Hello,

We sell home aftercare products for people who have had a stroke, and have them made under contract. We want to add a hand rehabilitation set: a robotic glove that opens and closes the weak left hand, and a wireless glove on the good right hand that leads it, finger by finger. The patient uses it at a table, after a carer has put it on a hand that may be clenched. We expect to sell 20,000 sets a year, in one size at first, for a hand 187 mm long and 86 mm wide.

Each digit must move alone, or all fingers together. The finger joints should bend by 80, 90 and 60 degrees from the knuckle outward, and the thumb's by 55 and 70. We need 0.2 N m at every joint, closing and opening, and a light grasp of 0.2 kg a finger. One finger's stroke should take anything from 1 to 9 seconds. If the power fails, the set must let go of the hand.

The powered glove may weigh 250 g, and the whole working set 1.4 kg. Whatever stands on the table must fit a space 200 mm square and 90 mm high, and leave the hand 0.8 m of reach. It should run for three hours on a charge. It will be charged from our 15 V, 1 A adapter, which has a 5.5 x 2.1 mm plug; the leading glove charges over USB-C.

The set should cost us no more than 85 dollars ex works. The maker is an injection moulder with a sewing room. It cannot blow-mould soft plastics, and its thinnest wall in them is 0.6 mm. Sewing time is its bottleneck.

Could you send us a proposal?

Kind regards

# The design

**What one finger asks**

A grasp of 0.2 kg acts at the fingertip, 83 mm from a long finger's knuckle: 2.0 N x 83 mm = 0.16 N m. The 0.2 N m at each joint therefore governs. A finger bends by 230 degrees in all, or 4.0 rad. In one second that is only 0.8 W, so weight on the hand matters more than power.

Five gear motors on the hand, at 40 to 50 g each, would use up most of the 250 g before there is a glove. Motors on the table with pull cables need two cables a digit, and the closing ones would cross the palm, where the patient grasps. Air needs one thin tube a digit and both pushes and pulls. I put the pump on the table and a bellows along the back of each digit. Pinned links would have to be lined up with every patient's joints, so the wearer's own joints are the hinges.

**A bellows this shop can mould**

The bellows' axis lies 9.2 mm above the cloth and the joints about 9 mm below it, a lever of 18.2 mm. With an estimated 0.03 N m for bending the cloth, I need 0.23 / 0.0182 = 12.6 N. Crests of 15.4 mm diameter and roots of 9.2 mm give about 115 mm² of working area. At 150 kPa that is 17.3 N, which leaves under 5 N for the bellows' own spring.

The stroke is 4.0 rad x 18.2 mm = 73 mm. A long bellows shares it among 33 folds, which open from 2.7 to 4.9 mm. The short one, for thumb and little finger, has 28, and on the little finger they open to 5.3 mm. A fold unrolls to 7.7 mm, so its wall never pulls straight.

A thin blown bellows would be the obvious part, but the maker can't blow soft plastics. I injection mould it in TPU on a core, with the 0.6 mm wall that the shop can fill, and choose a soft grade, Shore 75 A, to keep the spring low. The price is paid at ejection: the 8.0 mm root bore must pass the core's 14.2 mm crests, a stretch of 78 %.

**Keeping the thrust on the finger**

A pressurised bellows on a bent finger wants to bow away from it. Acetal saddles hold it down every 13.5 mm, 33 in all and all alike. They snap onto acetal seats tacked to the cloth. Their barbs are raked by 30 degrees, so lift draws the legs inward. The legs can be prised off, so a bellows can be changed.

The thrust also has to return from tip to root. The cloth must stretch along the finger, so it can't carry 17 N. A 1.2 mm polyester cord does, along both sides of the digit and level with the joints, where its length hardly changes. At the root the thrust acts 8.0 mm above the seat plate, 17.3 N x 8.0 mm = 0.14 N m, and a 15 mm heel spreads this over the back of the hand. Inlet ends and tip caps are moulded in ABS.

**Cloth that opens for a clenched hand**

The digit panels are padded stretch cloth, die cut flat, and the seats are tacked on while they lie flat, which is the quickest sewing. Seven outlines serve all fourteen lengths. Loops and pockets under them hold the fingers. Back and cuff are faced neoprene, shaped on a hand form. A closed palm and cuff would have to be pushed over curled fingers. Instead the palm cuff is sewn on the thumb's side only, and two straps close the glove after the hand is laid in. The fingers must still be guided into their loops and pockets. Carers must try this on clenched hands; if it fails, the pockets must open too.

**One pump, nine valves**

Separate pressure and vacuum valves for each digit, with two more that open the pump to the room, make twelve. I use one manifold: two valves choose pressure or vacuum, two open the pump to the room, and a bought bank of five serves the digits. That saves three valves, and the cost target decides it. The price is that no finger can open while another closes. A shut valve holds a finger. It may see 150 + 80 = 230 kPa and is rated for 250 either way. All nine open without current.

One finger takes about 47 cm³ of free air: 18.6 cm³ at 2.5 bar absolute, less the 10 cm³ already in it, and 11 cm³ more to fill its tube. The bought pump gives 8 L/min, or 133 cm³/s unloaded.

**The box and its hose**

The pump runs in an EPDM sleeve and on foam, so that it touches no hard plastic. The four single valves lie two high. The three battery cells stand one above the other at the back, under the high end of a top that slopes 12 degrees toward the user; laid side by side they would take 57 x 69 mm of floor. The shells are ABS with 3 mm walls, moulded, as the volume carries the tools. A die-cut polycarbonate panel covers display and touch keys. Slots in the floor and notches under the seam cool the inside.

The hose is five bonded polyurethane tubes, 5 x 3 mm. They end in one keyed acetal plug, with an O-ring on each port and two latches. The ports push it out with about 25 N (5 x 34 mm² x 0.15 MPa). A microswitch tells the controller that it is in.

**Reading the good hand**

Bend sensors would give angles, but they cost more and lie across the joints. The lead is needed finger by finger, so a ball tilt switch on each digit is enough. A straight finger stands up to 33 degrees from upright and the switch trips at 75. An accelerometer lets the switches count only within 15 degrees of the raised pose, which leaves 75 - 33 - 15 = 27 degrees in hand. Otherwise the module sends "hold".

**Putting it together**

Valves, tees and short tubes are joined on the bench and laid into the base with pump, battery and hose socket. All bent tubes but the pressure sensor's go on before the clamps are screwed down, and the power board follows. One nine-core lead joins the top, which can be lifted 70 mm for service. On the glove, each bellows is crimped to its inlet and leak-tested before it is laid on its seats. The tubes are pushed onto the open plug, and its cover then pinches them.

**Check against the brief**

- Closing torque: to be tested. The little finger in a fist is the worst place: (17.3 - 4.5) N x 18.2 mm - 0.03 = 0.20 N m, with the spring estimated. A stiff batch of TPU may give 0.18, and all of this needs the pump's full 150 kPa. The larger bellows below must lower that pressure, once its spring is worked out.
- Opening torque: missed. At a straight knuckle the cord runs about 1 mm closer to the bellows: 80 kPa x 115 mm² x 17 mm = 0.16 N m, before the cloth's share. The folds' spring helps only out of a fist. With 0.03 N m for the cloth, the bellows must grow to 0.23 N m / (17 mm x 80 kPa) = about 170 mm² of working area before its mould is cut, and its opening torque must be measured on the first shots, before release. Closing must then be limited to 17.3 N / 170 mm² = about 100 kPa, or the thrust on cord and finger rises by half. The larger bellows then takes about as much air to close but about a third more to open, which makes a 1 s opening harder, and wider saddles, whose room between the fingers has to be worked out. The model still has the 115 mm² bellows and the narrower saddles that fit it.
- Grasp of 0.2 kg: to be tested with the torque; the worst knuckle needs 0.16 N m and has about 0.22 by the same estimate.
- Joint ranges: the folds have the stroke; to be tested on hands, as is the fit of the one size.
- Each digit alone or all together: met, with a valve for each, but not in opposite directions.
- Stroke of 1 to 9 s: to be tested. One finger needs 0.4 s at free flow, but the flow falls away toward 150 kPa, so 1 s is not certain until its flow curve is worked through; 9 s takes only 4 % of the free flow, so the valves must be pulsed. A fist of four needs about 190 cm³ and takes longer than a second.
- Letting go without power: met, as all nine valves then open the bellows to the room.
- Powered glove: about 150 g of 250 g. Working set: about 1.24 kg of 1.4 kg. Both are estimates, to be renewed with the larger bellows.
- Table space: met, 157 x 181 mm over the plug and 77 mm high, within 200 mm square and 90 mm; the hose needs room beyond that to bend away.
- Reach: met, about 0.9 m of hose for 0.8 m.
- Three hours: missed if the pump never rests. With 8 W for it, 0.7 W for electronics and 1.5 W for six shut valves, 27.8 Wh / 10.2 W = 2.7 h. The pack must get 3500 mAh cells, for 3.8 h when new, to be tested. Leading glove: met, 200 mAh / 50 mA = 4 h.
- 15 V adapter and USB-C: to be tested; the jack is fitted, but the USB-C socket isn't drawn yet.
- Cost: not costed; quotes must be set against the 85 dollars before tooling. The shared manifold, the tilt switches and the repeated saddles and panels serve it.
- The maker's limits: no soft part is blown and no soft wall is drawn under 0.6 mm, but the bellows has nothing left for core shift, which must be worked out before its mould is cut. Sewing time is to be tested, since 38 seats have to be tacked on; their 96 tacks must be timed first.

Two more weak spots remain. The bellows' fatigue life needs a cycling test, and its first shots must be checked for lasting stretch from ejection. The leading glove works only while the hand is held up. If patients can't do that, which I must ask you, it needs bend sensors.

design.py (build123d, millimetres) builds the pieces and their assembly, and ends with product, the parts list, where each made piece names the folder of its shop programs. Its other words: bodies: what moves as one, the first standing still; joins: how the copies of a body hold; joints: a tree, each at 0 in the pose drawn; followers: pushed along until they touch; cables: drawn only; order: each copy with the way it comes from, and how far; show: about six seconds of the product at work; stands: false if it is held, hung or bolted down; slings: cloth or cord fast to two bodies; bends: pressed aside as the other moves; limbs: a latch, tab or flap that bends as part of its piece; yearly: how many are made in a year; spec: the ratings, loads, sizes and flows of such a product; drives: what moves each axis; tools: tool points with their payload. Part 1 of 3:

FILE: design.py
"""Pneumatic hand rehabilitation set: pump unit, powered left glove on its hose, and wireless mirror glove."""

import functools
import itertools
import math

from build123d import *


LOW = (Align.CENTER, Align.CENTER, Align.MIN)
DRAFT = 1


def held(at, tilt, lean, roll):
    """A raised hand or digit: X toward the fingertips, Z out of its back; tilted left, leaning away and rolled to the right."""
    return Pos(*at) * Rot(0, -tilt, 0) * Rot(-lean, 0, 0) * Rot(0, 0, roll) * Plane((0, 0, 0), (0, 0, 1), (0, -1, 0)).location


def spot(frame, x=0, y=0, z=0):
    return (frame * Pos(x, y, z)).position


def way(frame, x, y, z):
    return spot(frame, x, y, z) - frame.position


# ---- Actuators. X runs along the digit, from the middle of the first saddle; z = 0 is the cloth.
PITCH, BAND_W, BAND_R, AXIS_Z = 13.5, 7.5, 8.7, 9.2
FOOT_W, FOOT_RISE, BAND_WALL = 5, 4, 0.9  # a saddle narrows toward the cloth
# One bellows a digit, moulded as drawn, with open folds all along: two show between the saddles, and three lie under each. A fold unrolls to 7.7. Roots and walls
FOLDS, CREST_R, ROOT_R, FOLD_TURN, SKIN, NECK_WALL = 5, 7.7, 4.6, 0.65, 0.6, 0.7
NECK_R = ROOT_R - SKIN + NECK_WALL  # the neck has the roots' bore, since it slides off the same core
FOLD = PITCH / FOLDS
KEY_X, KEY_T, KEY_R = FOLD / 2, 0.8, 6.1  # a rib in each saddle lies in one root, so that the saddle rides with the bellows and stops no fold
# Seats are bar-tacked to the flat cloth, from each hole over the nearest edge, clear of the crests. The bellows is laid on them, and saddles and cap snap on from above.
# They prise off again, so that a bellows can be changed with its inlet end
SEAT_T, SEAT_W, NEEDLE_D, NEEDLE_Y, SNAP_PLAY = 1.2, 15.4, 1.5, 4, 0.1
LUG_T, LUG_H, CATCH, CATCH_W, CATCH_Z = 1.8, 3.4, 0.6, 3, 2.2
# A saddle's barbs and their pockets are raked like hooks, so that the bellows' lift draws the legs in against its swelling and side thrust. The legs are pressed home one after the other
SADDLE_CATCH, CATCH_RAKE = 0.8, 30
CATCH_SLOPE = math.tan(math.radians(CATCH_RAKE))
# The root seat's fork takes the thrust from the inlet end. Its heel spreads the tipping moment, 0.14 N m, so that the front tacks pull with 9 N on panel and back together
HEEL, FORK_T, FORK_R, BRACE_T, BRACE_H = 15, 1.5, 7.7, 1.2, 4.5
CAP_X, CAP_R, CAP_LENGTH, CAP_SLOPE, CAP_WALL = 12, 8.8, 9.4, 18, 1.3  # from the last saddle
CAP_WINDOW_Z, CAP_WINDOW_H = 6.3, 2.2
HEAD_R, HEAD_LENGTH = 6.1, 3.5  # the bellows ends in a flat head, caught with its stopper behind the cap's wall
# The mould holds its core through the head, in a sleeve with the bore of a 3 mm tube. A barbed stopper shuts it, and the air squeezes the sleeve onto its stem.
# The stopper's flange bears on the cap. It is wider than the cap's slot, and leaves the tip seat's hooks 0.9 to spring in
STOPPER_D, STOPPER_T, STOPPER_GRIP, HEAD_WALL = 11, 2.2, 4, 1
STOPPER_X = CAP_X + CAP_WALL + HEAD_LENGTH - STOPPER_T
TIP_SEAT, TIP_TACK, HOOK_X, HOOK_W, HOOK_T, PEG, PEG_X, PEG_Y, PEG_TOP = (12, 14.3), 10.2, CAP_WALL + HEAD_LENGTH / 2, 3, 1, 2.2, 7.5, 5.55, 6
INLET_R, COLLAR_T, STEM_R = 5, 1.1, 2.3
INLET_ROOT, NECK_X = -BAND_W / 2 - FORK_T - SNAP_PLAY - COLLAR_T, COLLAR_T - BAND_W / 2  # where the tube ends, and where the bellows begins
# The spigot stretches the neck by 6 %, and its barb hooks into the first fold. A ring, crimped round the neck, squeezes the wall by a third
SPIGOT_R, SPIGOT_BARB, RING_W, RING_T = NECK_R - NECK_WALL + 0.25, 0.35, 3, 0.5
TUBE_D, TUBE_BORE, BARB_D, BARB_TIP_D, BARB_LENGTH, AIRWAY_D = 5, 3, 3.8, 2.8, 7, 1.6

# ---- Cloth of the powered glove
# Panels, loops and pockets are foam faced with one-way stretch knit. It gives 120 % along the digit, where a fist asks 55 % at 3.5 N, and is firm round it, so that it holds each seat down. Thicknesses
CLOTH, STRAP_CLOTH, SLEEVE_CLOTH = 2, 1.5, 1.5
PANEL_W, TONGUE_W, TIP_X, TIP_HEM = 23, 14, 33.5, 4
# One stay a digit, a braided polyester cord, is knotted in the root seat's two eyes. It lies in the hollows between the knuckles, is zigzagged to loop and pocket all along both sides, level with
# the wearer's joints, and crosses under the tip seat, whose front tacks catch it. It takes the thrust from seat to seat and keeps its length as the digit bends, so the cloth needs no grip on the skin.
# Each seat before the loop is tied to both its sides by a bridle of the same cord, so that the bellows is guided at every saddle
STAY_D, STAY_EYE_X, JOINT_Z = 1.2, -9, -9
HAND = held((4, 140, 304), 2, 11, 20)
# Outside of the glove's back: x, y0, y1, z0, z1, fullness
HAND_ROWS = [(-10, -25, 21, -18, 15, 2.3), (2, -30, 24.5, -19, 17, 2.3), (14, -37, 28, -19, 20, 2.4), (32, -45, 35, -19, 23, 2.5), (52, -47, 45, -19, 23.5, 2.6), (72, -47, 52, -17, 18, 2.6), (98, -43, 54, -13, 8, 2.6)]
CUFF_FROM, CUFF_TO, BINDING_W = HAND_ROWS[1][0], 33, 3
PALM_CUFF_TO = 20  # it ends behind the ball of the thumb
# The palm cuff is a flap, sewn on the thumb's side only, and the wrist strap closes it over a gap of 5. With both straps undone the glove opens, and the hand is laid in thumb first
CUFF_SEAM, CUFF_AJAR = Pos(CUFF_FROM, HAND_ROWS[1][1] - CLOTH / 2) * Rot(0, 0, -27), 5
PALM_FLAP = CUFF_SEAM * Rot(-CUFF_AJAR, 0, 0) * CUFF_SEAM.inverse()
KNUCKLE_LINE, BACK_FROM, BACK_TO = 12, 14, 75  # the back's two edges run at this angle across the hand
BACK_PLACE = Rot(0, 0, KNUCKLE_LINE)
# Straps: inner radius, wrap, and the outlines (across, along, corner radius) of their two ends
WRIST_STRAP = (21.5, 125, [(-13, 0), (-13, 6, 4), (-2, 6, 5), (13, 0)], [(-13, 0), (-13, 12, 3), (13, 12, 3), (13, 0)])
WRIST_STRAP_PLACE = HAND * Pos(20, 10.7, -1) * Rot(0, 0, 15) * Rot(-22, 0, 0)
# The palm strap is sewn to the back's edge at the little finger, crosses the palm, comes up through the web beyond the thumb's knuckle and runs back to close behind the index.
# It holds the actuators' roots down against the vacuum. Its two edges, at even steps round the hand's edge from the back to the palm
PALM_EDGES = [(-12, 12), (-11, 11), (-9, 11.5), (-4, 16), (3, 23), (11, 28), (16, 30), (17, 31), (16.5, 31), (15, 30.5), (13.5, 29.5)]
STRAP_W, PALM_SPAN, PALM_SKEW = 24, 44.5, 24
PALM_EDGE = Pos(0, PALM_SPAN) * Rot(0, 0, PALM_SKEW)
PALM_ROOT = (20, 90, 5)  # radius, wrap and lap of the sewn end
PALM_STRAP = (20.5, 156, [(PALM_EDGES[-1][0], 0), *(tuple(spot(PALM_EDGE, side * STRAP_W / 2))[:2] for side in (-1, 1)), (PALM_EDGES[-1][1], 0)],
              [(PALM_EDGES[0][0], 0), (-19, 0.5, 1), (-3, 11, 9), (PALM_EDGES[0][1], 1), (PALM_EDGES[0][1], 0)])
PALM_STRAP_PLACE = HAND * Pos(47, -26.5, 0.5) * Rot(0, 0, -3) * Rot(192, 0, 0)

# Each digit: its place, the number of its saddles, and the wearer's joints with their places and ranges
FINGER_JOINTS = (("MCP", 20, 80), ("PIP", 61, 90), ("DIP", 88, 60))
DIGITS = {
    "little": (held((-30, 122, 354.5), 21, 4, -4), 6, (("MCP", 20, 80), ("PIP", 50, 90), ("DIP", 74, 60))),
    "ring": (held((-7.5, 126, 371.5), 16, 21, 16), 7, FINGER_JOINTS),
    "middle": (held((12.5, 140, 383), 13.5, 31, 23), 7, FINGER_JOINTS),
    "index": (held((39, 146, 372), 9, 31, 36), 7, FINGER_JOINTS),
    "thumb": (held((45.5, 177.5, 331), -3, 25, 62), 6, (("MCP", 31, 55), ("IP", 66, 70))),
}
LAST_SADDLE = {name: (saddles - 1) * PITCH for name, (_, saddles, _) in DIGITS.items()}
# The lengths are lapped, and crushed to one thickness by a cover stitch, midway between two seats of one phalanx. No tack lies in a seam, and loop or pocket bridges it on both edges
LAP, LAP_SINK, LAPS = 5, 0.1, {name: [(x // PITCH - 0.5) * PITCH for _, x, _ in joints[1:]] for name, (_, _, joints) in DIGITS.items()}
# Degrees between a panel and its finger's hinge lines, about the finger and about its back: the spread fingers curl side by side, and the index passes the thumb
KNUCKLE_TWIST = {"little": (18, -13), "ring": (11, -5), "middle": (6, -2), "index": (-3, 0), "thumb": (0, 0)}
# Two gussets hold the thumb's panel by both edges, and leave a hole for the thumb: a flat one to the edge of the back, and one round the ball of the thumb to the palm cuff
BACK_GUSSET = [(-10, -1), (16, -1), (16, 15, 2), (-10, 10, 2)]
BACK_GUSSET_PLACE = DIGITS["thumb"][0] * Pos(0, PANEL_W / 2 - 1, -CLOTH / 2) * Rot(50, 0, 0)
PALM_GUSSET_EDGES = [(-14 - 2 * k, 9 - 3 * k) for k in range(5)]
PALM_GUSSET = (16, 76, [(-22, 0), (-29, 27, 2), (-16, 25, 2), (-3, 0)], [(-14, 0), (-10, 10), (16, 10), (9, 0)])
PALM_GUSSET_PLACE = DIGITS["thumb"][0] * Pos(0, 4.5, -13.5) * Rot(212, 0, 0)
STITCH, STITCH_BITE, OVERLOCK_FROM, THREAD_D = 3, 1.4, 3 * PITCH, 0.4
# Under each panel a loop holds the first phalanx from the web on, and a tapered pocket the rest, with a slit between them at the crease.
# Inside radius and depth of the loop; radius, and depth at mouth and tip, of the pocket. Girths: little 54 and 49 to 43, long fingers 61 and 56 to 50, thumb 66 and 62 to 56
SLEEVES = {"little": (7, 16, 6.5, 14, 11), **dict.fromkeys(("ring", "middle", "index"), (8, 18, 7.5, 16, 13)), "thumb": (9, 19, 8.5, 17.5, 14.5)}
WEB_X, WEB_SLOPE, CREASE = 4.5, 8, 2  # the loop begins this far beyond the knuckle, and further on the palm side

# ---- Mirror glove
KNIT = held((-255, 100, 261), -5, 4, 18)
KNIT_WALL, CUFF_RIBS, RIB_HEIGHT = 1.5, 40, 0.4
KNIT_CUFF = [(0, -29, 30, -23, 23, 2.2), (5, -33, 36, -26, 26, 2.2), (14, -37, 39, -28, 28, 2.2), (28, -40, 35, -26, 26, 2.2), (44, -41, 35, -23, 23, 2.3)]
KNIT_PALM = [(44, -40, 34, -22, 22, 2.3), (62, -46, 41, -22, 20, 2.4), (84, -55, 41, -22, 19, 2.6), (104, -61, 32, -19, 18, 2.8), (119, -61, 29, -16, 16, 2.8), (129, -57, 28, -14, 12, 2.8), (136, -50, 25, -11, 6, 2.6), (139, -44, 20, -7, 0, 2.4)]
# Each finger: root, spread, droop, length, radius at root and tip, and where its sensor sits (along, round)
KNIT_FINGERS = {
    "thumb": ((72, 31, -4), 39, 16, 69, 18, 12.5, 32, -92),
    "index": ((114, 14, 0), 14, 18, 69, 14.5, 10, 17, -18),
    "middle": ((121, -10, 0), 7, 18, 71, 14, 10, 19, 8),
    "ring": ((122, -34, -1), 0, 25, 69, 13.5, 10, 9, 28),
    "little": ((110, -50, -3), -16, 22, 59, 12, 10, 9, 35),
}
HOLDER_LENGTH, HOLDER_W, HOLDER_H, HOLDER_BASE, HOLDER_BLOCK, HOLDER_EAR = 35, 11, 12, 2.5, 14, 6
# With the hand raised, a straight finger stands 23 to 33 degrees from upright and its switch opens at 75. The thumb swings through upright, so its ball runs across the sleeve and rolls over after 30.
# An accelerometer in the module lets the switches count within 15 degrees of this pose: a straight finger then stays 27 short of its trip, and a curl of 67 always reaches it.
# Lowered or laid down, the module sends "hold"
SWITCH_D, SWITCH_Z, SWITCH_FROM, SWITCH_TO = 5.4, 7.8, -3.5, 33
MODULE = KNIT * Pos(62, -24, 18.5) * Rot(14, 0, 0)
MODULE_X, MODULE_Y, MODULE_H, MODULE_R, MODULE_WALL, MODULE_SEAM = 35, 43, 14, 8, 1.4, 8.7
FACE_X, FACE_Y, FACE_R, FACE_T = 28, 36, 5, 0.125  # thin enough to press the key through
MODULE_ROOF = MODULE_H - 1.6
MODULE_SCREWS, MODULE_POSTS, MODULE_SEAT = [(-6, 15), (6, -15)], [(-12, -13), (11, 15)], MODULE_SEAM + 1  # the screws lie under the face, which peels off
MIRROR_BOARD, MIRROR_BOARD_T = (30, 39.9, 6), 1
MODULE_KEY, KEY_WINDOW_D, KEY_H = (5.5, -4), 12, 5  # a TL3305B, which ends 0.2 under the face and clicks at about 3.5 N
USB_X, USB_W, USB_H, USB_SET_BACK = -3.5, 9.6, 3.5, 0.35  # USB Type-C: the plug's shell leaves 0.45 between its grip and the receptacle
LEAD_D, LEAD_NOTCHES = 1.3, {"thumb": (11, 1), "index": (4, 0), "middle": (0, 0), "ring": (-4, 0), "little": (11, -1)}  # along the wall; which wall
MIRROR_CELL, CELL_X, CELL_PADS = (27, 20.5, 5.3), -1.5, [(1, 13), (4, 13)]  # 502025 pouch with its protection board; 3.9 is free for its leads and 1 to swell
LEAD_PAD_X, LEAD_PAD_PITCH = -4.6, 1.6  # inside each notch
LEAD_WAYS = {
    "thumb": [(70, 57, -5), (57, 44, 0), (61, 34, 19), (71, 19, 26), (73, 5, 31)],
    "index": [(117, 24, 17), (100, 24, 19), (88, 13, 24), (86, -5, 26), (85, -17, 27)],
    "middle": [(133, -6, 17), (115, 5, 22), (98, -1, 24), (89, -18, 27)],
    "ring": [(127, -38, 17), (122, -20, 21), (110, -14, 23), (95, -20, 25)],
    "little": [(112, -59, 17), (115, -47, 22), (112, -34, 27), (105, -48, 28), (93, -55, 27), (81, -54, 22)],
}

# ---- Pump unit. +Y faces the user.
UNIT = Pos(-1, 10, 0) * Rot(0, 0, 17)
UNIT_W, UNIT_H, CORNER_R, WALL, FOOT_H, FOOT_D, SEAM_Z = 157, 77, 48, 3, 3, 14, 30
RIM_W, SLOPE, FRONT_PANEL_W, FRONT_PANEL_T = 134, 12, 129, 1
TOP_Z = UNIT_H - RIM_W / 2 * math.sin(math.radians(SLOPE))
TOP = Pos(0, 0, TOP_Z) * Rot(-SLOPE, 0, 0)
TOP_ROWS = [(0, UNIT_W), (0.25, 155.6), (0.5, 152), (0.75, 145), (1, RIM_W)]  # share of the rise, width
BASE_ROWS = [(FOOT_H, 143), (9, 150), (16, 154), (23, 156.2), (SEAM_Z, UNIT_W)]  # height, width
FLOOR_Z = FOOT_H + WALL
LIP_H, LIP_T, PLAY = 2, 1.1, 0.2
DECK_W, DECK_T, LEDGE_T, OPENING_W = 127, 2.2, 2, 119
CEILING = Pos(0, 0, -(FRONT_PANEL_T + DECK_T + LEDGE_T) / math.cos(math.radians(SLOPE))) * TOP
POST_XY, BOSS_D, PILOT_D, BOSS_LENGTH, WELL_D = 54, 6.2, 2.3, 13, 7
POSTS = [(x, y, round(TOP_Z - y * math.tan(math.radians(SLOPE)) - 5 - BOSS_LENGTH)) for x in (-POST_XY, POST_XY) for y in (-POST_XY, POST_XY)]
RIB, CRADLE_Z, CLAMP_Z, CLAMP_T, CLAMP_W = 1.4, 9.5, 13.5, 2, 16
BAY_X, BAY_Y, BAY_W, BAY_TOP, BAY_Z, ROCKER_Y, JACK_Y = -73, -20, 40, 25.5, 16.5, -12.5, -32  # recess for switch and charging socket
# Air comes in through the floor, beside the battery and the valve bank, and leaves through notches under the seam
VENT_ROWS, VENT_SLOT = {-30: range(-44, -20, 4), 44: range(-24, 20, 4)}, (1.8, 18)
SIDE_VENTS, SIDE_VENT_Z = [(side, y) for side in (-1, 1) for y in range(6, 30, 4)], 20

# The control board hangs under the light mask, with its places in the plane of the panel. The power board stands on posts in the base, so that only one lead goes to the top
BOARD_T, BOARD_DROP = 1.6, 9
CONTROL_BOARD, CONTROL_Y, POWER_BOARD = (96, 56, 3), 24, (94, 42, 3)
CONTROL_SCREWS = [(x, y) for x in (-44, 44) for y in (-24, 24)]
POWER_SCREWS = [(-38, -17), (-1, -17), (-33, 16), (25, 16)]
CONTROL = TOP * Pos(0, CONTROL_Y, -BOARD_DROP - BOARD_T)
POWER = Pos(-11, -24.5, 45.5)
DISPLAY_AT, DISPLAY_SIZE = (0, -11), (51.5, 20)
FUNCTION_KEYS = [(x, 22) for x in range(-35, 36, 10)]
FINGER_KEYS = [(x, 8) for x in range(-28, 29, 14)]
FINGER_LAMPS = [(x + 6.5, y) for x, y in FINGER_KEYS]
KEY_HOLE_D = 7
# A light pipe brings each finger lamp up to the panel, which keeps its frosted flange in the mask. It ends 0.4 over the LED
PIPE_D, PIPE_LENGTH, PIPE_FLANGE_D, PIPE_FLANGE_T = 2.5, 6.8, 3.3, 0.5
SENSOR_AT, SENSOR_SIZE = (-41, 3.5), (11, 11, 7)
# Upright JST sockets: middle, ways, pitch. No two of a board are alike, so each plug fits one only. That of the control board is on its underside
POWER_SOCKETS = {"pump": (-29, -16.5, 2, 2.5), "battery": (9, -16.5, 3, 2.5), "bay": (-13, -16.5, 4, 2.5),
                 "plug": (19.5, 9.5, 2, 2), "bank": (7.5, 9.5, 6, 2), "valves": (-9.5, 9.5, 8, 2), "link": (34.5, 9.5, 9, 2)}
CONTROL_SOCKETS = {"link": (35.5, -15, 9, 2)}

# Air circuit: vacuum runs on the lower level and pressure on the upper
VALVE_LENGTH, VALVE_W, VALVE_H = 26, 13, 15
LEVELS = (CRADLE_Z + VALVE_H / 2, CRADLE_Z + 1.5 * VALVE_H)
PUMP_AT, CRANK, HEAD, MOTOR_D, MOTOR_LENGTH, PORT_X = (52, -29, sum(LEVELS) / 2), 32, 22, 28, 44, -28
# The pump touches only rubber and foam: a clamp squeezes its sleeve into a cradle, and crank housing and head lie on pads
SLEEVE_Y, SLEEVE_LENGTH, SLEEVE_D, SLEEVE_BORE, SLEEVE_SQUEEZE = 17, 36, 32, 27, 0.4
PUMP_CLAMP, PUMP_CLAMP_W, PUMP_CLAMP_Z, PUMP_SCREWS = Pos(*PUMP_AT) * Pos(0, SLEEVE_Y + 6, 0), 12, 8.5, (-19.3, 19.3)
PUMP_PADS = [(0, -CRANK / 2), (-(CRANK + HEAD) / 2, (1 - CRANK) / 2)]  # along X; height of the face that lies on it
BEND_R, LINK, TEE_HUB = 9, 16, 4
LINE_Y, TEE_X = 4, 3
VALVE_X = TEE_X - TEE_HUB - LINK  # inlet face of the pressure and vacuum valves
VENT_Y = LINE_Y - TEE_HUB - LINK  # inlet face of the intake and exhaust valves
MIXER = (VALVE_X - VALVE_LENGTH - BARB_LENGTH - 1 - BEND_R, 26, LEVELS[0])
BANK_Y, BANK_PITCH, BANK_FROM, BANK_TO, MANIFOLD_H, TAP_X = MIXER[1], 13, MIXER[0] + TEE_HUB + LINK, 33, 13, -36
BANK_LEAD = (7, -VALVE_W / 2 - 2, 2 * VALVE_H - 2)
CLAMPS = [Pos(-6, BANK_Y, CRADLE_Z), Pos(20, BANK_Y, CRADLE_Z), Pos(VALVE_X - VALVE_LENGTH / 2, LINE_Y, CRADLE_Z), Pos(TEE_X, VENT_Y - VALVE_LENGTH / 2, CRADLE_Z) * Rot(0, 0, -90)]
CLAMP_SCREW_Y = -13
STOP, STOP_Y, STOP_Z = (2, 3.2), 4.6, LEVELS[1] - 2  # end stops either side of the tubes, high enough for the upper valve
PACK, PACK_Y, PACK_Z, PACK_SCREW_X = (69, 19, 56), -56.5, FLOOR_Z + 1, 42
PAD, PAD_T, PAD_GAP, PACK_PADS = (14, 10, 1), 3, 2, (-20, 20)  # foam under each clamp, squeezed by a third

# Hose socket and plug: Z points out of the unit, z = 0 is the socket's floor
PORT_PITCH, PORT_Z = 9, 22.8
PORTS = [k * PORT_PITCH for k in (-2, -1, 0, 1, 2)]
SOCKET_W, SOCKET_H, SOCKET_DEPTH, SOCKET_FLOOR, FLANGE_W, FLANGE_DROP = 63, 14, 9, 2, 69, 3
SOCKET_Y = UNIT_W / 2 - SOCKET_DEPTH
SOCKET = Plane((0, SOCKET_Y, PORT_Z), (-1, 0, 0), (0, 1, 0)).location
# O-rings 4 x 1.5, greased with silicone and squeezed 17 %, just over what the mouldings stray, enter over a cone of 16 degrees that is wider than they are (ISO 3601-2); the plug seats with about 25 N
SEAL_BORE, SEAL_MOUTH, SEAL_CONE, SEAL_DEPTH, NIPPLE_D, SEAL_Z = 6.6, 7.3, 1.2, 5.3, 4.1, -2.2
LEAD_IN, PULL_RIBS = 1, (18, 22, 26, 30)
NOSE_W, NOSE_H, CHEEK, GRIP_H, PLUG_WALL, PLUG_GAP, PLUG_LENGTH = 50.4, 9, 2.6, 13, 1.8, 0.3, 33
LATCH_T, LATCH_W, LATCH_ROOM, LATCH_STOP, LATCH_BARB, LATCH_TIP, LATCH_ROOT = 2.6, 8, 1.6, 1, 0.9, -4.6, PLUG_LENGTH - 4
GRIP_W = NOSE_W + 2 * (LATCH_ROOM + LATCH_T)
# The grip is an open tray, so the tubes are held close to their ends and pushed onto the barbs; a cover is then screwed on, and two bars pinch them by 0.6
COVER_Y, COVER_SCREWS, PINCH_Z, PINCH = GRIP_H / 2 - PLUG_WALL, (-22.9, 22.9), 18, 0.6
PRONG_X, PRONG_TIP = (CHEEK - NOSE_W) / 2, -5  # keys the plug, and presses the microswitch
# Omron D2HW with posts. From its base the plunger stands 11.2 free, switches at 10.4 and ends at 9.1; the prong holds it at 9.7.
MICROSWITCH, MICROSWITCH_POST_X, MICROSWITCH_POST_Y, PRESSED, RELEASED = (13.3, 6.5, 5.3), 4.15, 4, 9.7, 11.2
PLUNGER_D, PLUNGER_LENGTH = 1.7, 5.5
MICROSWITCH_AT = (MICROSWITCH_POST_X - PRONG_X, SOCKET_Y + PRONG_TIP - PRESSED, PORT_Z - MICROSWITCH[2] / 2)

# Hose: each tube's way down the back of the glove, then the middle of the bundle, which hangs to the table
TUBE_WAYS = {
    "little": [(-17, 110, 333), (1, 106, 313), (20, 106, 296), (30, 107, 278)],
    "ring": [(6, 106, 347), (17, 103, 320), (28, 103, 297), (34, 103.5, 276)],
    "middle": [(24, 117, 361), (30, 109, 331), (35, 105, 301), (38.5, 104, 277)],
    "index": [(48, 125, 352), (48, 117, 329), (45, 112, 306), (41, 109, 280)],
    "thumb": [(54, 156, 309), (49, 136, 303), (41, 122, 295), (37.5, 114, 278)],
}
BUNDLE_WAY = [(38.5, 109, 250), (42, 110, 226), (48.5, 113, 177), (57, 116, 110), (67, 119, 42), (71, 109, 10), (82, 72, 7.5), (112, 10, 7.5), (92, -72, 7.5), (-5, -105, 7.5), (-90, -62, 7.5),
              (-103, 20, 7.5), (-95, 102, 7.5), (-82, 139, 10), (-59, 149, 15)]
# The hose is one bought length of five bonded tubes, parted below the wrist and at the plug
FAN, BUNDLE_CHORD = [(64, 0.2), (46, 0.65), (29, 1)], TUBE_D - 0.05  # distance from the socket, and how far the bundle has opened


# ---- Shapes that several pieces share
def outline(points):
    """A flat face through (x, y) or (x, y, corner radius)."""
    with BuildSketch() as face:
        with BuildLine():
            Polyline(*[p[:2] for p in points], close=True)
        make_face()
        for x, y, radius in (p for p in points if len(p) == 3):
            fillet(face.vertices().sort_by_distance((x, y, 0))[0], radius)
    return face.sketch


def turned(points):
    """A solid of revolution about X, from (x, radius)."""
    with BuildPart() as part:
        revolve(outline(points), Axis.X)
    return part.part


def tapered(plane, width, depth, radius, height, draft=DRAFT):
    """A block with round corners that narrows away from its plane; a negative height goes down."""
    with BuildPart() as part:
        with BuildSketch(plane):
            RectangleRounded(width, depth, radius)
        extrude(amount=abs(height), dir=plane.z_dir * math.copysign(1, height), taper=draft)
    return part.part


def post(x, y, z0, z1, d, draft=DRAFT):
    """A round pin that is d across at z1 and grows toward z0."""
    return Solid.make_cone(d / 2 + abs(z1 - z0) * math.tan(math.radians(draft)), d / 2, abs(z1 - z0), Plane((x, y, z0), z_dir=(0, 0, z1 - z0)))


def rib(x, y, length, width, top, root=FLOOR_Z - 0.2):
    """A rib on the base's floor, length by width at its top."""
    return tapered(Plane((x, y, top)), length, width, 0.3, root - top, -0.6)


def barb(at, along):
    """A tail for tube of 3 mm bore; its cone begins smaller than the bore."""
    neck = BARB_D / 2 - 0.2
    return Plane(at, x_dir=along, z_dir=Plane(at, z_dir=along).x_dir).location * turned([(-0.2, 0), (-0.2, neck), (BARB_LENGTH - 3, neck), (BARB_LENGTH - 2.6, BARB_D / 2), (BARB_LENGTH - 0.8, neck), (BARB_LENGTH, BARB_TIP_D / 2), (BARB_LENGTH, 0)])


def airway(a, b, d=AIRWAY_D):
    return Solid.make_cylinder(d / 2, (Vector(b) - Vector(a)).length, Plane(a, z_dir=Vector(b) - Vector(a)))


def cored(tip, root, d=AIRWAY_D):
    """A moulded hole, d across at the tip of its core pin and wider toward the root."""
    length = (Vector(root) - Vector(tip)).length
    return Solid.make_cone(d / 2, d / 2 + length * math.tan(math.radians(0.6)), length, Plane(tip, z_dir=Vector(root) - Vector(tip)))


def eased(corners, straight):
    """A path that is straight at each end, and eased round every corner between as widely as its neighbours allow."""
    corners = [Vector(c) for c in corners]
    legs = [b - a for a, b in zip(corners, corners[1:])]
    room = [leg.length - straight if k in (0, len(legs) - 1) else 0.48 * leg.length for k, leg in enumerate(legs)]
    with BuildLine() as path:
        here = corners[0]
        for k, corner in enumerate(corners[1:-1]):
            before, after, ease = legs[k].normalized(), legs[k + 1].normalized(), min(room[k], room[k + 1])
            Line(here, corner - before * ease)
            here = corner + after * ease
            TangentArc(corner - before * ease, here, tangent=before)
        Line(here, corners[-1])
    return path.wire()


def swept(path, d, bore=0):
    with BuildPart() as part:
        with BuildSketch(Plane(path @ 0, z_dir=path % 0)):
            Circle(d / 2)
            if bore:
                Circle(bore / 2, mode=Mode.SUBTRACT)
        sweep(path=path)
    return part.part


def tube(*corners):
    """Tube 5 x 3, straight over the barb at each end."""
    return swept(eased(corners, BARB_LENGTH), TUBE_D, TUBE_BORE)


# ---- Actuators
def archway(radius, start, end, flare=0.1):
    """An arch round the bellows' axis from x = start to end, on legs that spread to the cloth; its faces lean in toward the crown."""
    lean = (AXIS_Z + radius) * math.tan(math.radians(0.6))
    with BuildPart() as part:
        with BuildSketch(Plane.YZ.offset(start)):
            with BuildLine():
                crown = ThreePointArc((radius, AXIS_Z), (0, AXIS_Z + radius), (-radius, AXIS_Z))
                Polyline(crown @ 1, (-radius - flare, 0), (radius + flare, 0), crown @ 0)
            make_face()
        extrude(amount=end - start)
        extrude(Plane.XZ * outline([(start, 0), (end, 0), (end - lean, AXIS_Z + radius + 1), (start + lean, AXIS_Z + radius + 1)]), 2 * radius, both=True, mode=Mode.INTERSECT)
    return part.part


def neck_slot(start, end):
    return archway(ROOT_R + SNAP_PLAY, start, end)


def seat(start, end, width, tacks):
    """A plate from x = start to end, with a pair of upright holes for the needle at each tack."""
    with BuildPart() as part:
        with BuildSketch():
            with Locations(((start + end) / 2, 0)):
                Rectangle(end - start, width)
        extrude(amount=SEAT_T)
        add([post(x, side * NEEDLE_Y, SEAT_T, 0, NEEDLE_D) for x in tacks for side in (-1, 1)], mode=Mode.SUBTRACT)
    return part.part


def catch_pockets():
    """Where a saddle's two barbs lie in the lugs of its seat."""
    edge, lip = SEAT_W / 2, CATCH_Z + SNAP_PLAY - (SADDLE_CATCH - SNAP_PLAY) * CATCH_SLOPE
    room = [(edge - SADDLE_CATCH, 0), (edge + SADDLE_CATCH, 0), (edge + SADDLE_CATCH, lip), (edge, lip), (edge - SADDLE_CATCH, lip + SADDLE_CATCH * CATCH_SLOPE)]
    with BuildPart() as pockets:
        for side in (-1, 1):
            extrude(Plane.YZ * outline([(side * y, z) for y, z in room]), CATCH_W / 2 + SNAP_PLAY, both=True)
    return list(pockets.solids())


def saddle_seat(start, tacks):
    """Each lug has a lead-in on top, and a pocket below."""
    edge = SEAT_W / 2
    lug = [(edge - LUG_T, SEAT_T), (edge, SEAT_T), (edge, LUG_H - CATCH), (edge - CATCH, LUG_H), (edge - LUG_T + 0.1, LUG_H)]
    with BuildPart() as part:
        add(seat(start, FOOT_W / 2, SEAT_W, tacks))
        for side in (-1, 1):
            extrude(Plane.YZ * outline([(side * y, z) for y, z in lug]), FOOT_W / 2, both=True)
        add(catch_pockets(), mode=Mode.SUBTRACT)
    return part.part


def make_saddle_seat():
    return saddle_seat(-FOOT_W / 2, [0])


def make_root_seat():
    """The first saddle's seat, with a fork for the inlet end's stem, eyes for the stay and a braced heel."""
    front, slot = -BAND_W / 2 - SNAP_PLAY / 2, STEM_R + SNAP_PLAY
    brace = outline([(front - 1, SEAT_T), (front - 1, BRACE_H), (1 - HEEL, SEAT_T + 0.6), (0.8 - HEEL, SEAT_T)])
    with BuildPart() as fork:
        add(archway(FORK_R - 0.3, front - FORK_T, front))
        add(Pos(0, 0, 2 * AXIS_Z) * Rot(180, 0, 0) * archway(slot, front - FORK_T - 1, front + 1, 0.3), mode=Mode.SUBTRACT)
    with BuildPart() as part:
        add([saddle_seat(-HEEL, [0.8, STAY_EYE_X, 2.5 - HEEL]), fork.part])
        for side in (-1, 1):
            extrude(Plane.XZ.offset(side * (FORK_R - 1.2)) * brace, BRACE_T / 2, both=True)
    return part.part


CAP_ROOM = CAP_R - CAP_WALL - 0.2


def make_tip_seat():
    """Two hooks catch in the cap's windows, and two pegs take its thrust."""
    (length, width), barb_z = TIP_SEAT, CAP_WINDOW_Z + SNAP_PLAY
    edge, top = width / 2, CAP_WINDOW_Z + CAP_WINDOW_H - 0.3
    hook = [(edge - HOOK_T, 0), (edge, 0), (edge + 0.07, barb_z), (edge + CATCH + 0.1, barb_z), (edge + CATCH + 0.1, barb_z + 0.4), (edge, top), (edge - HOOK_T + 0.15, top)]
    with BuildPart() as part:
        add(seat(0, length, width, [HOOK_X, TIP_TACK]))
        for side in (-1, 1):
            extrude(Plane.YZ.offset(HOOK_X) * outline([(side * y, z) for y, z in hook]), HOOK_W / 2, both=True)
            add(tapered(Plane((PEG_X, side * PEG_Y, PEG_TOP)), PEG - 0.2, PEG - 0.2, 0.5, SEAT_T - PEG_TOP, -0.6))
    return part.part


def make_saddle():
    """A band round three crests, which keeps the bellows from bowing away from the cloth. Its legs spring over the seat's lugs."""
    end, inner = BAND_W / 2, BAND_R - BAND_WALL
    side_view = [(-FOOT_W / 2, 0), (FOOT_W / 2, 0), (end, FOOT_RISE), (end, 2 * AXIS_Z + 1), (-end, 2 * AXIS_Z + 1), (-end, FOOT_RISE)]
    tip, throat = inner - SADDLE_CATCH, CATCH_Z - SADDLE_CATCH * CATCH_SLOPE
    barb = [(inner + 0.3, 0), (inner + 0.3, throat), (inner, throat), (tip, CATCH_Z), (tip, CATCH_Z - 0.6), (inner, 0)]
    with BuildSketch(Plane.YZ.offset(KEY_X)) as band:
        for radius, mode in ((BAND_R, Mode.ADD), (inner, Mode.SUBTRACT)):
            with Locations((0, AXIS_Z / 2 - 0.5)):
                Rectangle(2 * radius, AXIS_Z + 1, mode=mode)
            with Locations((0, AXIS_Z)):
                Circle(radius, mode=mode)
    with BuildPart() as part:
        for reach in (end - KEY_X, -end - KEY_X):
            extrude(band.sketch, abs(reach), dir=(math.copysign(1, reach), 0, 0), taper=0.55)
        extrude(Plane.XZ * outline(side_view), BAND_R + 1, both=True, mode=Mode.INTERSECT)
        for side in (-1, 1):
            extrude(Plane.YZ * outline([(side * y, z) for y, z in barb]), CATCH_W / 2, both=True)
        with BuildSketch(Plane.YZ.offset(KEY_X)):
            with Locations((0, AXIS_Z)):
                Circle(inner + 0.3)
                Circle(KEY_R, mode=Mode.SUBTRACT)
            add(outline([(0, AXIS_Z + KEY_R), (-KEY_R, AXIS_Z + 2), (-BAND_R, AXIS_Z), (-BAND_R, 0), (BAND_R, 0), (BAND_R, AXIS_Z), (KEY_R, AXIS_Z + 2)]), mode=Mode.SUBTRACT)
        extrude(amount=KEY_T / 2, both=True)
    return part.part


SPIGOT_END = KEY_X + 2


def inlet_bore(reach=1):
    """The airway, from the barb's tip and from the spigot's end."""
    return (cored((NECK_X, 0, 0), (INLET_ROOT - BARB_LENGTH - reach, 0, 0), AIRWAY_D - 0.2),
            turned([(NECK_X, 0), (NECK_X, AIRWAY_D / 2 - 0.1), (NECK_X + 1, SPIGOT_R - 1.5), (SPIGOT_END, SPIGOT_R - 1.4), (SPIGOT_END + reach, SPIGOT_R - 1.3), (SPIGOT_END + reach, 0)]))


def make_inlet_end():
    """Its stem lies in the root seat's fork, between two collars; the first saddle shuts the larger one in. The bellows' neck is pushed over its barbed spigot."""
    rear, front = INLET_ROOT + COLLAR_T, -BAND_W / 2
    with BuildPart() as part:
        add(turned([(INLET_ROOT, 0), (INLET_ROOT + 0.05, INLET_R - 0.4), (INLET_ROOT + 0.4, INLET_R), (rear - 0.04, INLET_R), (rear, STEM_R), (front, STEM_R), (front + 0.07, CREST_R), (NECK_X - 0.05, CREST_R),
                    (NECK_X, SPIGOT_R), (KEY_X + 0.6, SPIGOT_R), (KEY_X + 0.7, SPIGOT_R + SPIGOT_BARB), (SPIGOT_END, SPIGOT_R - 0.4), (SPIGOT_END, 0)]))
        add(barb((INLET_ROOT + 0.1, 0, 0), (-1, 0, 0)))
        add(inlet_bore(), mode=Mode.SUBTRACT)
    return part.part


def make_neck_ring():
    return turned([(0, NECK_R), (0, NECK_R + RING_T), (RING_W, NECK_R + RING_T), (RING_W, NECK_R)])


def make_head_stopper():
    """Its flange stands on x = 0, and its barb points to -X."""
    with BuildPart() as part:
        add([turned([(0, 0), (0, STOPPER_D / 2), (STOPPER_T, STOPPER_D / 2), (STOPPER_T, 0)]), barb((0, 0, 0), (-1, 0, 0))])
    return part.part


def cap_window(side, reach=CAP_R + 1):
    return tapered(Plane((HOOK_X, side * (CAP_ROOM - 0.5), CAP_WINDOW_Z + CAP_WINDOW_H / 2), (1, 0, 0), (0, side, 0)), HOOK_W + 2 * SNAP_PLAY, CAP_WINDOW_H, 0.2, reach - CAP_ROOM + 0.5, -0.6)


def make_tip_cap():
    """Straddles the bellows' head. Its back is x = 0; its end slopes back from the fingertip. The tip seat's hooks show in a window on each side."""
    end, room = Plane(Pos(CAP_LENGTH, 0, AXIS_Z) * Rot(0, 90 - CAP_SLOPE, 0)), PEG + SNAP_PLAY
    with BuildPart() as part:
        add(archway(CAP_R, 0, 16))
        split(bisect_by=end, keep=Keep.BOTTOM)
        fillet(part.faces().sort_by(Axis(end.origin, end.z_dir))[-1].edges().filter_by(lambda edge: edge.center().Z > 1), 0.8)
        split(bisect_by=Plane.XY.offset(SEAT_T))
        add([archway(CAP_ROOM, CAP_WALL - 0.2, CAP_WALL + HEAD_LENGTH + 0.2), neck_slot(-1, CAP_WALL + 1), cap_window(-1), cap_window(1)], mode=Mode.SUBTRACT)
        add(tapered(Plane((PEG_X, 0, PEG_TOP + 1.7)), room - 0.14, 2 * PEG_Y + room - 0.14, 0.4, SEAT_T - PEG_TOP - 1.7, -0.6), mode=Mode.SUBTRACT)
    return part.part


def bellows_face(last, inside):
    """One face of a bellows' wall, in x and radius: the neck, the folds with straight flanks between round crests and roots, a second neck and the head with its sleeve."""
    skin = SKIN * inside
    crest, root = FOLD_TURN + SKIN / 2 - skin, FOLD_TURN - SKIN / 2 + skin
    high, low = CREST_R - SKIN / 2 - FOLD_TURN, ROOT_R - SKIN / 2 + FOLD_TURN
    flank = math.acos(2 * FOLD_TURN / math.hypot(FOLD / 2, high - low)) - math.atan2(high - low, FOLD / 2)
    c, s, neck, bore = math.cos(flank), math.sin(flank), NECK_R - NECK_WALL * inside, TUBE_BORE / 2
    crests, back, front = [k * FOLD for k in range(1, round(last / FOLD) + FOLDS - 1)], last + CAP_X + CAP_WALL, last + STOPPER_X
    first, final, shoulder = crests[0] - FOLD / 2, crests[-1] + FOLD / 2, HEAD_R - (front - back) / 2 + 0.5
    with BuildLine() as line:
        Polyline((NECK_X, neck), *([] if inside else [(first - 0.6, neck), (first - 0.3, low - root)]), (first, low - root))
        TangentArc((first, low - root), (first + root * c, low - root * s), tangent=(1, 0))
        for x in crests:
            for side in (-1, 1):
                Line((x + side * (FOLD / 2 - root * c), low - root * s), (x + side * crest * c, high + crest * s))
            ThreePointArc((x - crest * c, high + crest * s), (x, high + crest), (x + crest * c, high + crest * s))
        for x in (x + FOLD / 2 for x in crests[:-1]):
            ThreePointArc((x - root * c, low - root * s), (x, low - root), (x + root * c, low - root * s))
        TangentArc((final, low - root), (final - root * c, low - root * s), tangent=(-1, 0))
        if inside:
            Polyline((final, low - root), (back, ROOT_R - HEAD_WALL), (back, bore + HEAD_WALL), (front - STOPPER_GRIP, bore + HEAD_WALL - 0.1), (front - STOPPER_GRIP, bore), (front, bore))
        else:
            Polyline((final, ROOT_R), (back, ROOT_R), (back, shoulder))
            ThreePointArc((back, shoulder), ((back + front) / 2, HEAD_R), (front, shoulder))
            Line((front, shoulder), (front, bore))
    return line.edges(), (NECK_X, neck), (front, bore)


def bellows(last):
    (outside, mouth, _), (inside, bore, _) = bellows_face(last, False), bellows_face(last, True)
    with BuildPart() as part:
        with BuildSketch():
            with BuildLine():
                add(outside + inside)
                Line(mouth, bore)
            make_face()
        revolve(axis=Axis.X)
    return part.part


def make_long_bellows():
    return bellows(LAST_SADDLE["index"])


def make_short_bellows():
    return bellows(LAST_SADDLE["thumb"])


# ---- Cloth. A digit's panel runs from a tongue under the root seat to the fingertip. Its rim stands out beyond loop and pocket, and is overlocked to them
def both_sides(half):
    return half + [(x, -y, *r) for x, y, *r in half[::-1]]


def knuckle_outline(name, start, web=None):
    """It has its full width from x = start. A web (reach, end) spreads toward the little finger, and is sewn to the next digit."""
    half, tongue = PANEL_W / 2, TONGUE_W / 2
    points = both_sides([(-HEEL, tongue, 2), (start, tongue), (start, half, 2), (LAPS[name][0] + LAP / 2, half)])
    if web:
        points[2:3] = [(start, web[0], 2), (web[1], web[0], 2), (web[1], half, 1)]
    return points


def tip_outline(name):
    return both_sides([(-LAP / 2, PANEL_W / 2, 1), (LAST_SADDLE[name] + TIP_X - LAPS[name][-1], PANEL_W / 2, PANEL_W / 2 - 0.5)])


WEBS = {"ring": (9, (21, 39.5)), **dict.fromkeys(("middle", "index"), (1.5, (17, 34.5)))}
PANELS = {"little knuckle": knuckle_outline("little", 22), "ring knuckle": knuckle_outline("ring", *WEBS["ring"]), "knuckle": knuckle_outline("index", *WEBS["index"]),
          "thumb root": knuckle_outline("thumb", -10), "middle": both_sides([(-LAP / 2, PANEL_W / 2, LAP), (2 * PITCH + LAP / 2, PANEL_W / 2, LAP)]), "tip": tip_outline("index"), "thumb tip": tip_outline("thumb")}


def panel(name):
    with BuildPart() as part:
        extrude(outline(PANELS[name]), CLOTH, dir=(0, 0, -1))
    return part.part


def make_little_knuckle_panel():
    return panel("little knuckle")


def make_ring_knuckle_panel():
    return panel("ring knuckle")


def make_knuckle_panel():
    return panel("knuckle")

def make_thumb_root_panel():
    return panel("thumb root")


def make_middle_panel():
    return panel("middle")


def make_tip_panel():
    return panel("tip")


def make_thumb_tip_panel():
    return panel("thumb tip")


def leaf_place(radius, wrap, side, thickness=STRAP_CLOTH):
    """Where a flat leaf leaves a strap's bend, in the middle of the cloth; Y runs along it."""
    return Rot(side * wrap / 2, 0, 0) * Pos(0, radius + thickness / 2, 0) * Rot(side * 90, 0, 0)


def wrapped(radius, wrap, upper, lower, thickness, edges=None):
    """A strip that goes round the X axis on its +Y side, and ends in flat leaves. Where it wanders along X, edges are its two sides at even steps from the lower leaf."""
    with BuildPart() as part:
        if edges:
            loft([Rot(wrap * (k / (len(edges) - 1) - 0.5), 0, 0) * outline([(a, radius), (b, radius), (b, radius + thickness), (a, radius + thickness)]) for k, (a, b) in enumerate(edges)])
        else:
            revolve(Rot(-wrap / 2, 0, 0) * outline([(x, radius + y) for x, y in ((upper[0][0], 0), (upper[-1][0], 0), (upper[-1][0], thickness), (upper[0][0], thickness))]), Axis.X, wrap)
        for side, leaf in ((1, upper), (-1, lower)):
            if leaf:
                extrude(leaf_place(radius, wrap, side, thickness) * outline(leaf), thickness / 2, both=True)
    return part.part


def plain_leaf(width, length):
    return [(-width / 2, 0), (-width / 2, length), (width / 2, length), (width / 2, 0)]


def loop_sizes(name):
    """A flat strip, bent round the first phalanx. Its mouth slopes as the web between the fingers does."""
    (radius, depth, *_), (knuckle, crease) = SLEEVES[name], [x for _, x, _ in DIGITS[name][2][:2]]
    start, end = knuckle + WEB_X, crease - CREASE / 2
    leaf = [(start + WEB_SLOPE, 0), (start, depth - radius - 2), (start, depth - radius), (end, depth - radius), (end, 0)]
    return radius, 180, leaf, leaf, SLEEVE_CLOTH


def make_finger_loop():
    return wrapped(*loop_sizes("index"))


def make_little_loop():
    return wrapped(*loop_sizes("little"))


def make_thumb_loop():
    return wrapped(*loop_sizes("thumb"))


def make_wrist_strap():
    return wrapped(*WRIST_STRAP, STRAP_CLOTH)


def make_palm_strap():
    radius, wrap, lap = PALM_ROOT
    turn = leaf_place(*PALM_STRAP[:2], 1) * PALM_EDGE * Rot(180, 0, 0) * leaf_place(radius, wrap, -1).inverse()
    with BuildPart() as part:
        add(wrapped(*PALM_STRAP, STRAP_CLOTH, PALM_EDGES))
        add(turn * wrapped(radius, wrap, plain_leaf(STRAP_W, lap), None, STRAP_CLOTH))
    return part.part


def make_back_gusset():
    with BuildPart() as part:
        extrude(outline(BACK_GUSSET), STRAP_CLOTH, dir=(0, 0, -1))
    return part.part


def make_palm_gusset():
    return wrapped(*PALM_GUSSET, STRAP_CLOTH, PALM_GUSSET_EDGES)


def pocket_axis(name):
    """The x of a pocket's mouth and of the centre of its round end, each with how far its axis lies from the panel there."""
    radius, mouth, tip = SLEEVES[name][2:]
    return (DIGITS[name][2][1][1] + CREASE / 2, mouth - radius), (LAST_SADDLE[name] + TIP_X - TIP_HEM - radius, tip - radius)


def fingertip(name, grow=0, overrun=0):
    """The room of a finger in its pocket, with its pad up; z = 0 is where it meets the panel."""
    ((start, high), (end, low)), radius = pocket_axis(name), SLEEVES[name][2] + grow
    with BuildPart() as blank:
        with BuildSketch():
            add(outline([(start - end - 20, 0), (start - end - 20, radius), (radius, radius, radius - 0.01), (radius, 0)]))
        revolve(axis=Axis.X, revolution_arc=180)
        extrude(blank.faces().filter_by(Plane.XY), 25, dir=(0, 0, -1))
    with BuildPart() as part:
        add(Pos(end, 0, low) * Rot(0, math.degrees(math.atan2(high - low, end - start)), 0) * blank.part)
        split(bisect_by=Plane.XY.offset(-overrun))
        split(bisect_by=Plane.YZ.offset(start - overrun))
    return part.part


def pocket(name):
    with BuildPart() as part:
        add(fingertip(name, SLEEVE_CLOTH))
        add(fingertip(name, 0, 1), mode=Mode.SUBTRACT)
    return part.part


def make_tip_pocket():
    return pocket("index")


def make_little_pocket():
    return pocket("little")


def make_thumb_pocket():
    return pocket("thumb")


def girth(row, grow, turn):
    """The point at an angle round a row of a hand."""
    x, y0, y1, z0, z1, n = row
    c, s = math.cos(turn), math.sin(turn)
    reach = (abs(c) ** n + abs(s) ** n) ** (-1 / n)
    return Vector(x, (y0 + y1) / 2 + ((y1 - y0) / 2 + grow) * reach * c, (z0 + z1) / 2 + ((z1 - z0) / 2 + grow) * reach * s)


def arch(row, grow, side):
    """The half of a row that lies on the back (side 1) or the palm (-1) of the powered glove."""
    high = row[4] if side > 0 else -row[3]
    points = [girth((*row[:3], -high, high, row[5]), grow, side * k * math.pi / 12) for k in range(13)]
    rise = Vector(0, 0, side * (points[1] - points[0]).length)
    return Edge.make_spline(points, [rise, -rise], parameters=list(range(13)), scale=False)


def hand_skin(inner, side, place=Location()):
    """One thickness of cloth over half of the hand."""
    sections = []
    for row in HAND_ROWS:
        a, b = arch(row, inner, side), arch(row, inner + CLOTH, side)
        sections.append(place * Face(Wire([a, Edge.make_line(a @ 1, b @ 1), b, Edge.make_line(b @ 0, a @ 0)])))
    with BuildPart() as part:
        loft(sections)
    return part.part


def slice_of(skin, start, end):
    with BuildPart() as part:
        add(skin)
        with Locations(((start + end) / 2, 0, 0)):
            Box(end - start, 200, 100, mode=Mode.INTERSECT)
    return part.part


def make_glove_back():
    return slice_of(hand_skin(-CLOTH, 1, BACK_PLACE.inverse()), BACK_FROM, BACK_TO)


def make_back_cuff():
    return slice_of(hand_skin(0, 1), CUFF_FROM, CUFF_TO)


def make_palm_cuff():
    return slice_of(hand_skin(0, -1), CUFF_FROM, PALM_CUFF_TO)


def make_cuff_binding():
    """One open length, from one edge of the cuff's gap round to the other."""
    with BuildPart() as part:
        for side, place in ((1, Location()), (-1, PALM_FLAP)):
            a, b = (arch(HAND_ROWS[1], grow, side) for grow in (-0.2, CLOTH + 0.5))
            extrude(place * Face(Wire([a, Edge.make_line(a @ 1, b @ 1), b, Edge.make_line(b @ 0, a @ 0)])), BINDING_W, dir=way(place, -1, 0, 0))
    return part.part


# ---- Hose
def bundle_pattern(opened):
    """Where the five tubes lie across the hose: a closed ring at 0, the plug's row at 1."""
    step, chord = math.radians(72) * (1 - opened), BUNDLE_CHORD + (PORT_PITCH - BUNDLE_CHORD) * opened
    near = Vector(math.cos(step / 2), math.sin(step / 2)) * chord
    far = near + Vector(math.cos(1.5 * step), math.sin(1.5 * step)) * chord
    middle = 2 * (near.Y + far.Y) / 5
    return [(-far.X, far.Y - middle), (-near.X, near.Y - middle), (0, -middle), (near.X, near.Y - middle), (far.X, far.Y - middle)]


@functools.cache
def bundle():
    """Frames at the hose's corners, from below the wrist to the plug, each with how far the bundle has opened there."""
    plug = UNIT * SOCKET
    corners = [*map(Vector, BUNDLE_WAY), spot(plug, z=FAN[0][0])]
    legs = [(b - a).normalized() for a, b in zip(corners, corners[1:])] + [way(plug, 0, 0, -1)]
    sideways, frames = Vector(1, 0, 0), []
    for corner, before, after in zip(corners, legs[:1] + legs, legs):
        ahead = (before + after).normalized()
        sideways = (sideways - ahead * sideways.dot(ahead)).normalized()
        frames.append(Plane(corner, sideways, -ahead).location)
    twist = math.degrees(math.atan2(way(plug, 1, 0, 0).dot(way(frames[-1], 0, 1, 0)), way(plug, 1, 0, 0).dot(sideways)))
    frames = [frame * Rot(0, 0, twist * max(k - 4, 0) / (len(frames) - 5)) for k, frame in enumerate(frames)] + [plug * Pos(0, 0, z) for z, _ in FAN[1:]]
    return list(zip(frames, [0] * len(BUNDLE_WAY) + [opened for _, opened in FAN]))


def finger_tube(name):
    digit, k = DIGITS[name][0], list(DIGITS).index(name)
    hose = [spot(frame, *bundle_pattern(opened)[k]) for frame, opened in bundle()]
    return tube(spot(digit, INLET_ROOT, 0, AXIS_Z), spot(digit, INLET_ROOT - 11, 0, AXIS_Z), *TUBE_WAYS[name], *hose, spot(UNIT * SOCKET, PORTS[k], 0, PLUG_FLOOR))


def make_little_tube():
    return finger_tube("little")


def make_ring_tube():
    return finger_tube("ring")


def make_middle_tube():
    return finger_tube("middle")


def make_index_tube():
    return finger_tube("index")


def make_thumb_tube():
    return finger_tube("thumb")


# ---- Mirror glove
def knit_loft(rows, grow=0, ribs=0):
    count = 4 * ribs or 20
    rings = [[girth(row, grow + bool(ribs) * RIB_HEIGHT * math.cos(k * math.pi / 2), 2 * math.pi * k / count - math.pi / 2) for k in range(count)] for row in rows]
    return Solid.make_loft([Wire([Edge.make_spline(ring, periodic=True, parameters=list(range(count + 1)))]) for ring in rings])


def knit_finger_place(name):
    root, spread, droop = KNIT_FINGERS[name][:3]
    return Pos(*root) * Rot(0, droop, 0) * Rot(0, 0, spread)


def knit_finger(name, grow=0):
    length, root, tip = KNIT_FINGERS[name][3], KNIT_FINGERS[name][4] + grow, KNIT_FINGERS[name][5] + grow
    slope = math.degrees(math.asin((root - tip) / length))
    with BuildPart() as part:
        with BuildSketch():
            with BuildLine():
                nose, heel = CenterArc((length, 0), tip, 0, 90 - slope), CenterArc((0, 0), root, 90 - slope, 90 + slope)
                Line(nose @ 1, heel @ 0)
                Line(heel @ 1, nose @ 0)
            make_face()
        revolve(axis=Axis.X)
    return knit_finger_place(name) * Rot(-90, 0, 0) * part.part


def make_knitted_glove():
    room = [*KNIT_PALM[:-2], (KNIT_PALM[-2][0] - 1, *KNIT_PALM[-2][1:])]
    with BuildPart() as part:
        add(knit_loft(KNIT_PALM))
        for name in KNIT_FINGERS:
            add(knit_finger(name))
        add(knit_loft(room, -KNIT_WALL), mode=Mode.SUBTRACT)
        for name in KNIT_FINGERS:
            add(knit_finger(name, -KNIT_WALL), mode=Mode.SUBTRACT)
        add(knit_loft(KNIT_CUFF, 0, CUFF_RIBS).cut(knit_loft(KNIT_CUFF, -KNIT_WALL - 0.4)))
    return part.part


def holder_place(name):
    length, root, tip, along, turn = KNIT_FINGERS[name][3:]
    slope = math.degrees(math.asin((root - tip) / length))
    return KNIT * knit_finger_place(name) * Rot(turn, 0, 0) * Rot(0, slope, 0) * Pos(along, 0, root - 0.2)


def holder_bore(start=-1):
    r = SWITCH_D / 2 + 0.07
    steps = [(start, r + 0.22), (0, r + 0.22), (HOLDER_BLOCK + 0.5, r + 0.06), (HOLDER_LENGTH - HOLDER_EAR - 0.5, r + 0.05), (SWITCH_TO, r)]
    return Pos(0, 0, SWITCH_Z) * turned([(start, 0), *steps, (SWITCH_TO, 0)])


def make_sensor_holder():
    half = HOLDER_W / 2
    with BuildPart() as part:
        extrude(Plane.YZ * outline([(-half, 0), (half, 0), (half - 0.2, HOLDER_H - 2.5, 2), (half - 3, HOLDER_H, 2), (3 - half, HOLDER_H, 2), (0.2 - half, HOLDER_H - 2.5, 2)]), HOLDER_LENGTH, dir=(1, 0, 0))
        ear = HOLDER_LENGTH - HOLDER_EAR
        side = [(0, 0), (HOLDER_LENGTH, 0), (HOLDER_LENGTH - 0.3, HOLDER_H + 1), (ear + 0.2, HOLDER_H + 1), (ear, HOLDER_BASE, 0.6), (HOLDER_BLOCK, HOLDER_BASE, 0.6), (HOLDER_BLOCK - 0.2, HOLDER_H + 1), (0.3, HOLDER_H + 1)]
        extrude(Plane.XZ * outline(side), HOLDER_W, both=True, mode=Mode.INTERSECT)
        add(holder_bore(), mode=Mode.SUBTRACT)
        for x, length in ((HOLDER_BLOCK / 2, HOLDER_BLOCK - 4), (ear + HOLDER_EAR / 2, HOLDER_EAR - 3.4)):  # cored from below
            add(tapered(Plane((x, 0, 0)), length, HOLDER_W - 4, 0.6, 3.6), mode=Mode.SUBTRACT)
        with Locations((HOLDER_BLOCK + 3.5, 0, 0), (ear - 3.5, 0, 0)):  # for the stitches
            Cylinder(NEEDLE_D / 2, HOLDER_BASE, align=LOW, mode=Mode.SUBTRACT)
    return part.part


def make_tilt_switch():
    r = SWITCH_D / 2
    return turned([(SWITCH_FROM, 0), (SWITCH_FROM, r, 0.8), (SWITCH_TO, r, 0.5), (SWITCH_TO, 0)])


def make_thumb_switch():
    """A flat on its end shows which way is up."""
    with BuildPart() as part:
        add(make_tilt_switch())
        with Locations((SWITCH_FROM, 0, SWITCH_D / 2)):
            Box(6, SWITCH_D, 1, mode=Mode.SUBTRACT)
    return part.part


def module_block(inset, height):
    """The module's outline, drawn in by inset, from the seam up or down."""
    return tapered(Plane.XY.offset(MODULE_SEAM), MODULE_X - 2 * inset, MODULE_Y - 2 * inset, MODULE_R - inset, height, 1.5)


def lead_gate(name):
    """Where a sensor's lead passes the module's wall; X points out."""
    along, wall = LEAD_NOTCHES[name]
    return Pos(along, wall * (MODULE_Y / 2 - 1), MODULE_SEAM) * Rot(0, 0, 90 * wall) if wall else Pos(MODULE_X / 2 - 1, along, MODULE_SEAM)


def lead_notches():
    """The lid pinches each twin lead against the case, so that no pull reaches the board."""
    return [lead_gate(name) * tapered(Plane.XY, 6, 2 * LEAD_D + 0.4, 0.2, LEAD_D - 0.2) for name in LEAD_NOTCHES]


def make_module_case():
    board_z = MODULE_SEAM - MIRROR_BOARD_T
    with BuildPart() as part:
        add(module_block(0, -MODULE_SEAM))
        fillet(part.faces().sort_by(Axis.Z)[0].edges(), 1.5)
        add(module_block(MODULE_WALL, MODULE_WALL - MODULE_SEAM), mode=Mode.SUBTRACT)
        for x, y in MODULE_SCREWS:
            add(post(x, y, 1, board_z, 4.4))
            add(post(x, y, board_z, MODULE_WALL, 1.7, 0.5), mode=Mode.SUBTRACT)
        add([post(x, y, 1, board_z, 2) for x, y in MODULE_POSTS])
    return part.part


def usb_notch():
    return tapered(Plane((USB_X, -MODULE_Y / 2, MODULE_SEAM)), USB_W, 6, 0.2, USB_H)


def make_module_lid():
    rise = MODULE_H - MODULE_SEAM
    with BuildPart() as part:
        add(module_block(0, rise))
        fillet(part.faces().sort_by(Axis.Z)[-1].edges(), 2)
        add(module_block(MODULE_WALL, MODULE_ROOF - MODULE_SEAM), mode=Mode.SUBTRACT)
        add(tapered(Plane.XY.offset(MODULE_H), FACE_X + 0.4, FACE_Y + 0.4, FACE_R + 0.2, -FACE_T), mode=Mode.SUBTRACT)
        for x, y in MODULE_SCREWS:
            add(post(x, y, MODULE_ROOF + 0.2, MODULE_SEAM, 6.5))
            add([post(x, y, MODULE_H, MODULE_SEAT, 4.5), post(x, y, MODULE_SEAT, MODULE_SEAM, 2.4, 0.5)], mode=Mode.SUBTRACT)
        add([post(*MODULE_KEY, MODULE_H, MODULE_ROOF, KEY_WINDOW_D), usb_notch(), *lead_notches()], mode=Mode.SUBTRACT)
    return part.part


def plate(length, width, radius, thickness, holes=(), hole_d=0):
    with BuildPart() as part:
        with BuildSketch():
            RectangleRounded(length, width, radius)
            if holes:
                with Locations(*holes):
                    Circle(hole_d / 2, mode=Mode.SUBTRACT)
        extrude(amount=thickness)
    return part.part


def make_module_face():
    return plate(FACE_X, FACE_Y, FACE_R, FACE_T)


BOARD_HOLE_D = 2.4


def make_mirror_board():
    return plate(*MIRROR_BOARD, MIRROR_BOARD_T, MODULE_SCREWS, BOARD_HOLE_D)


def make_mirror_cell():
    return plate(*MIRROR_CELL[:2], 1.5, MIRROR_CELL[2])
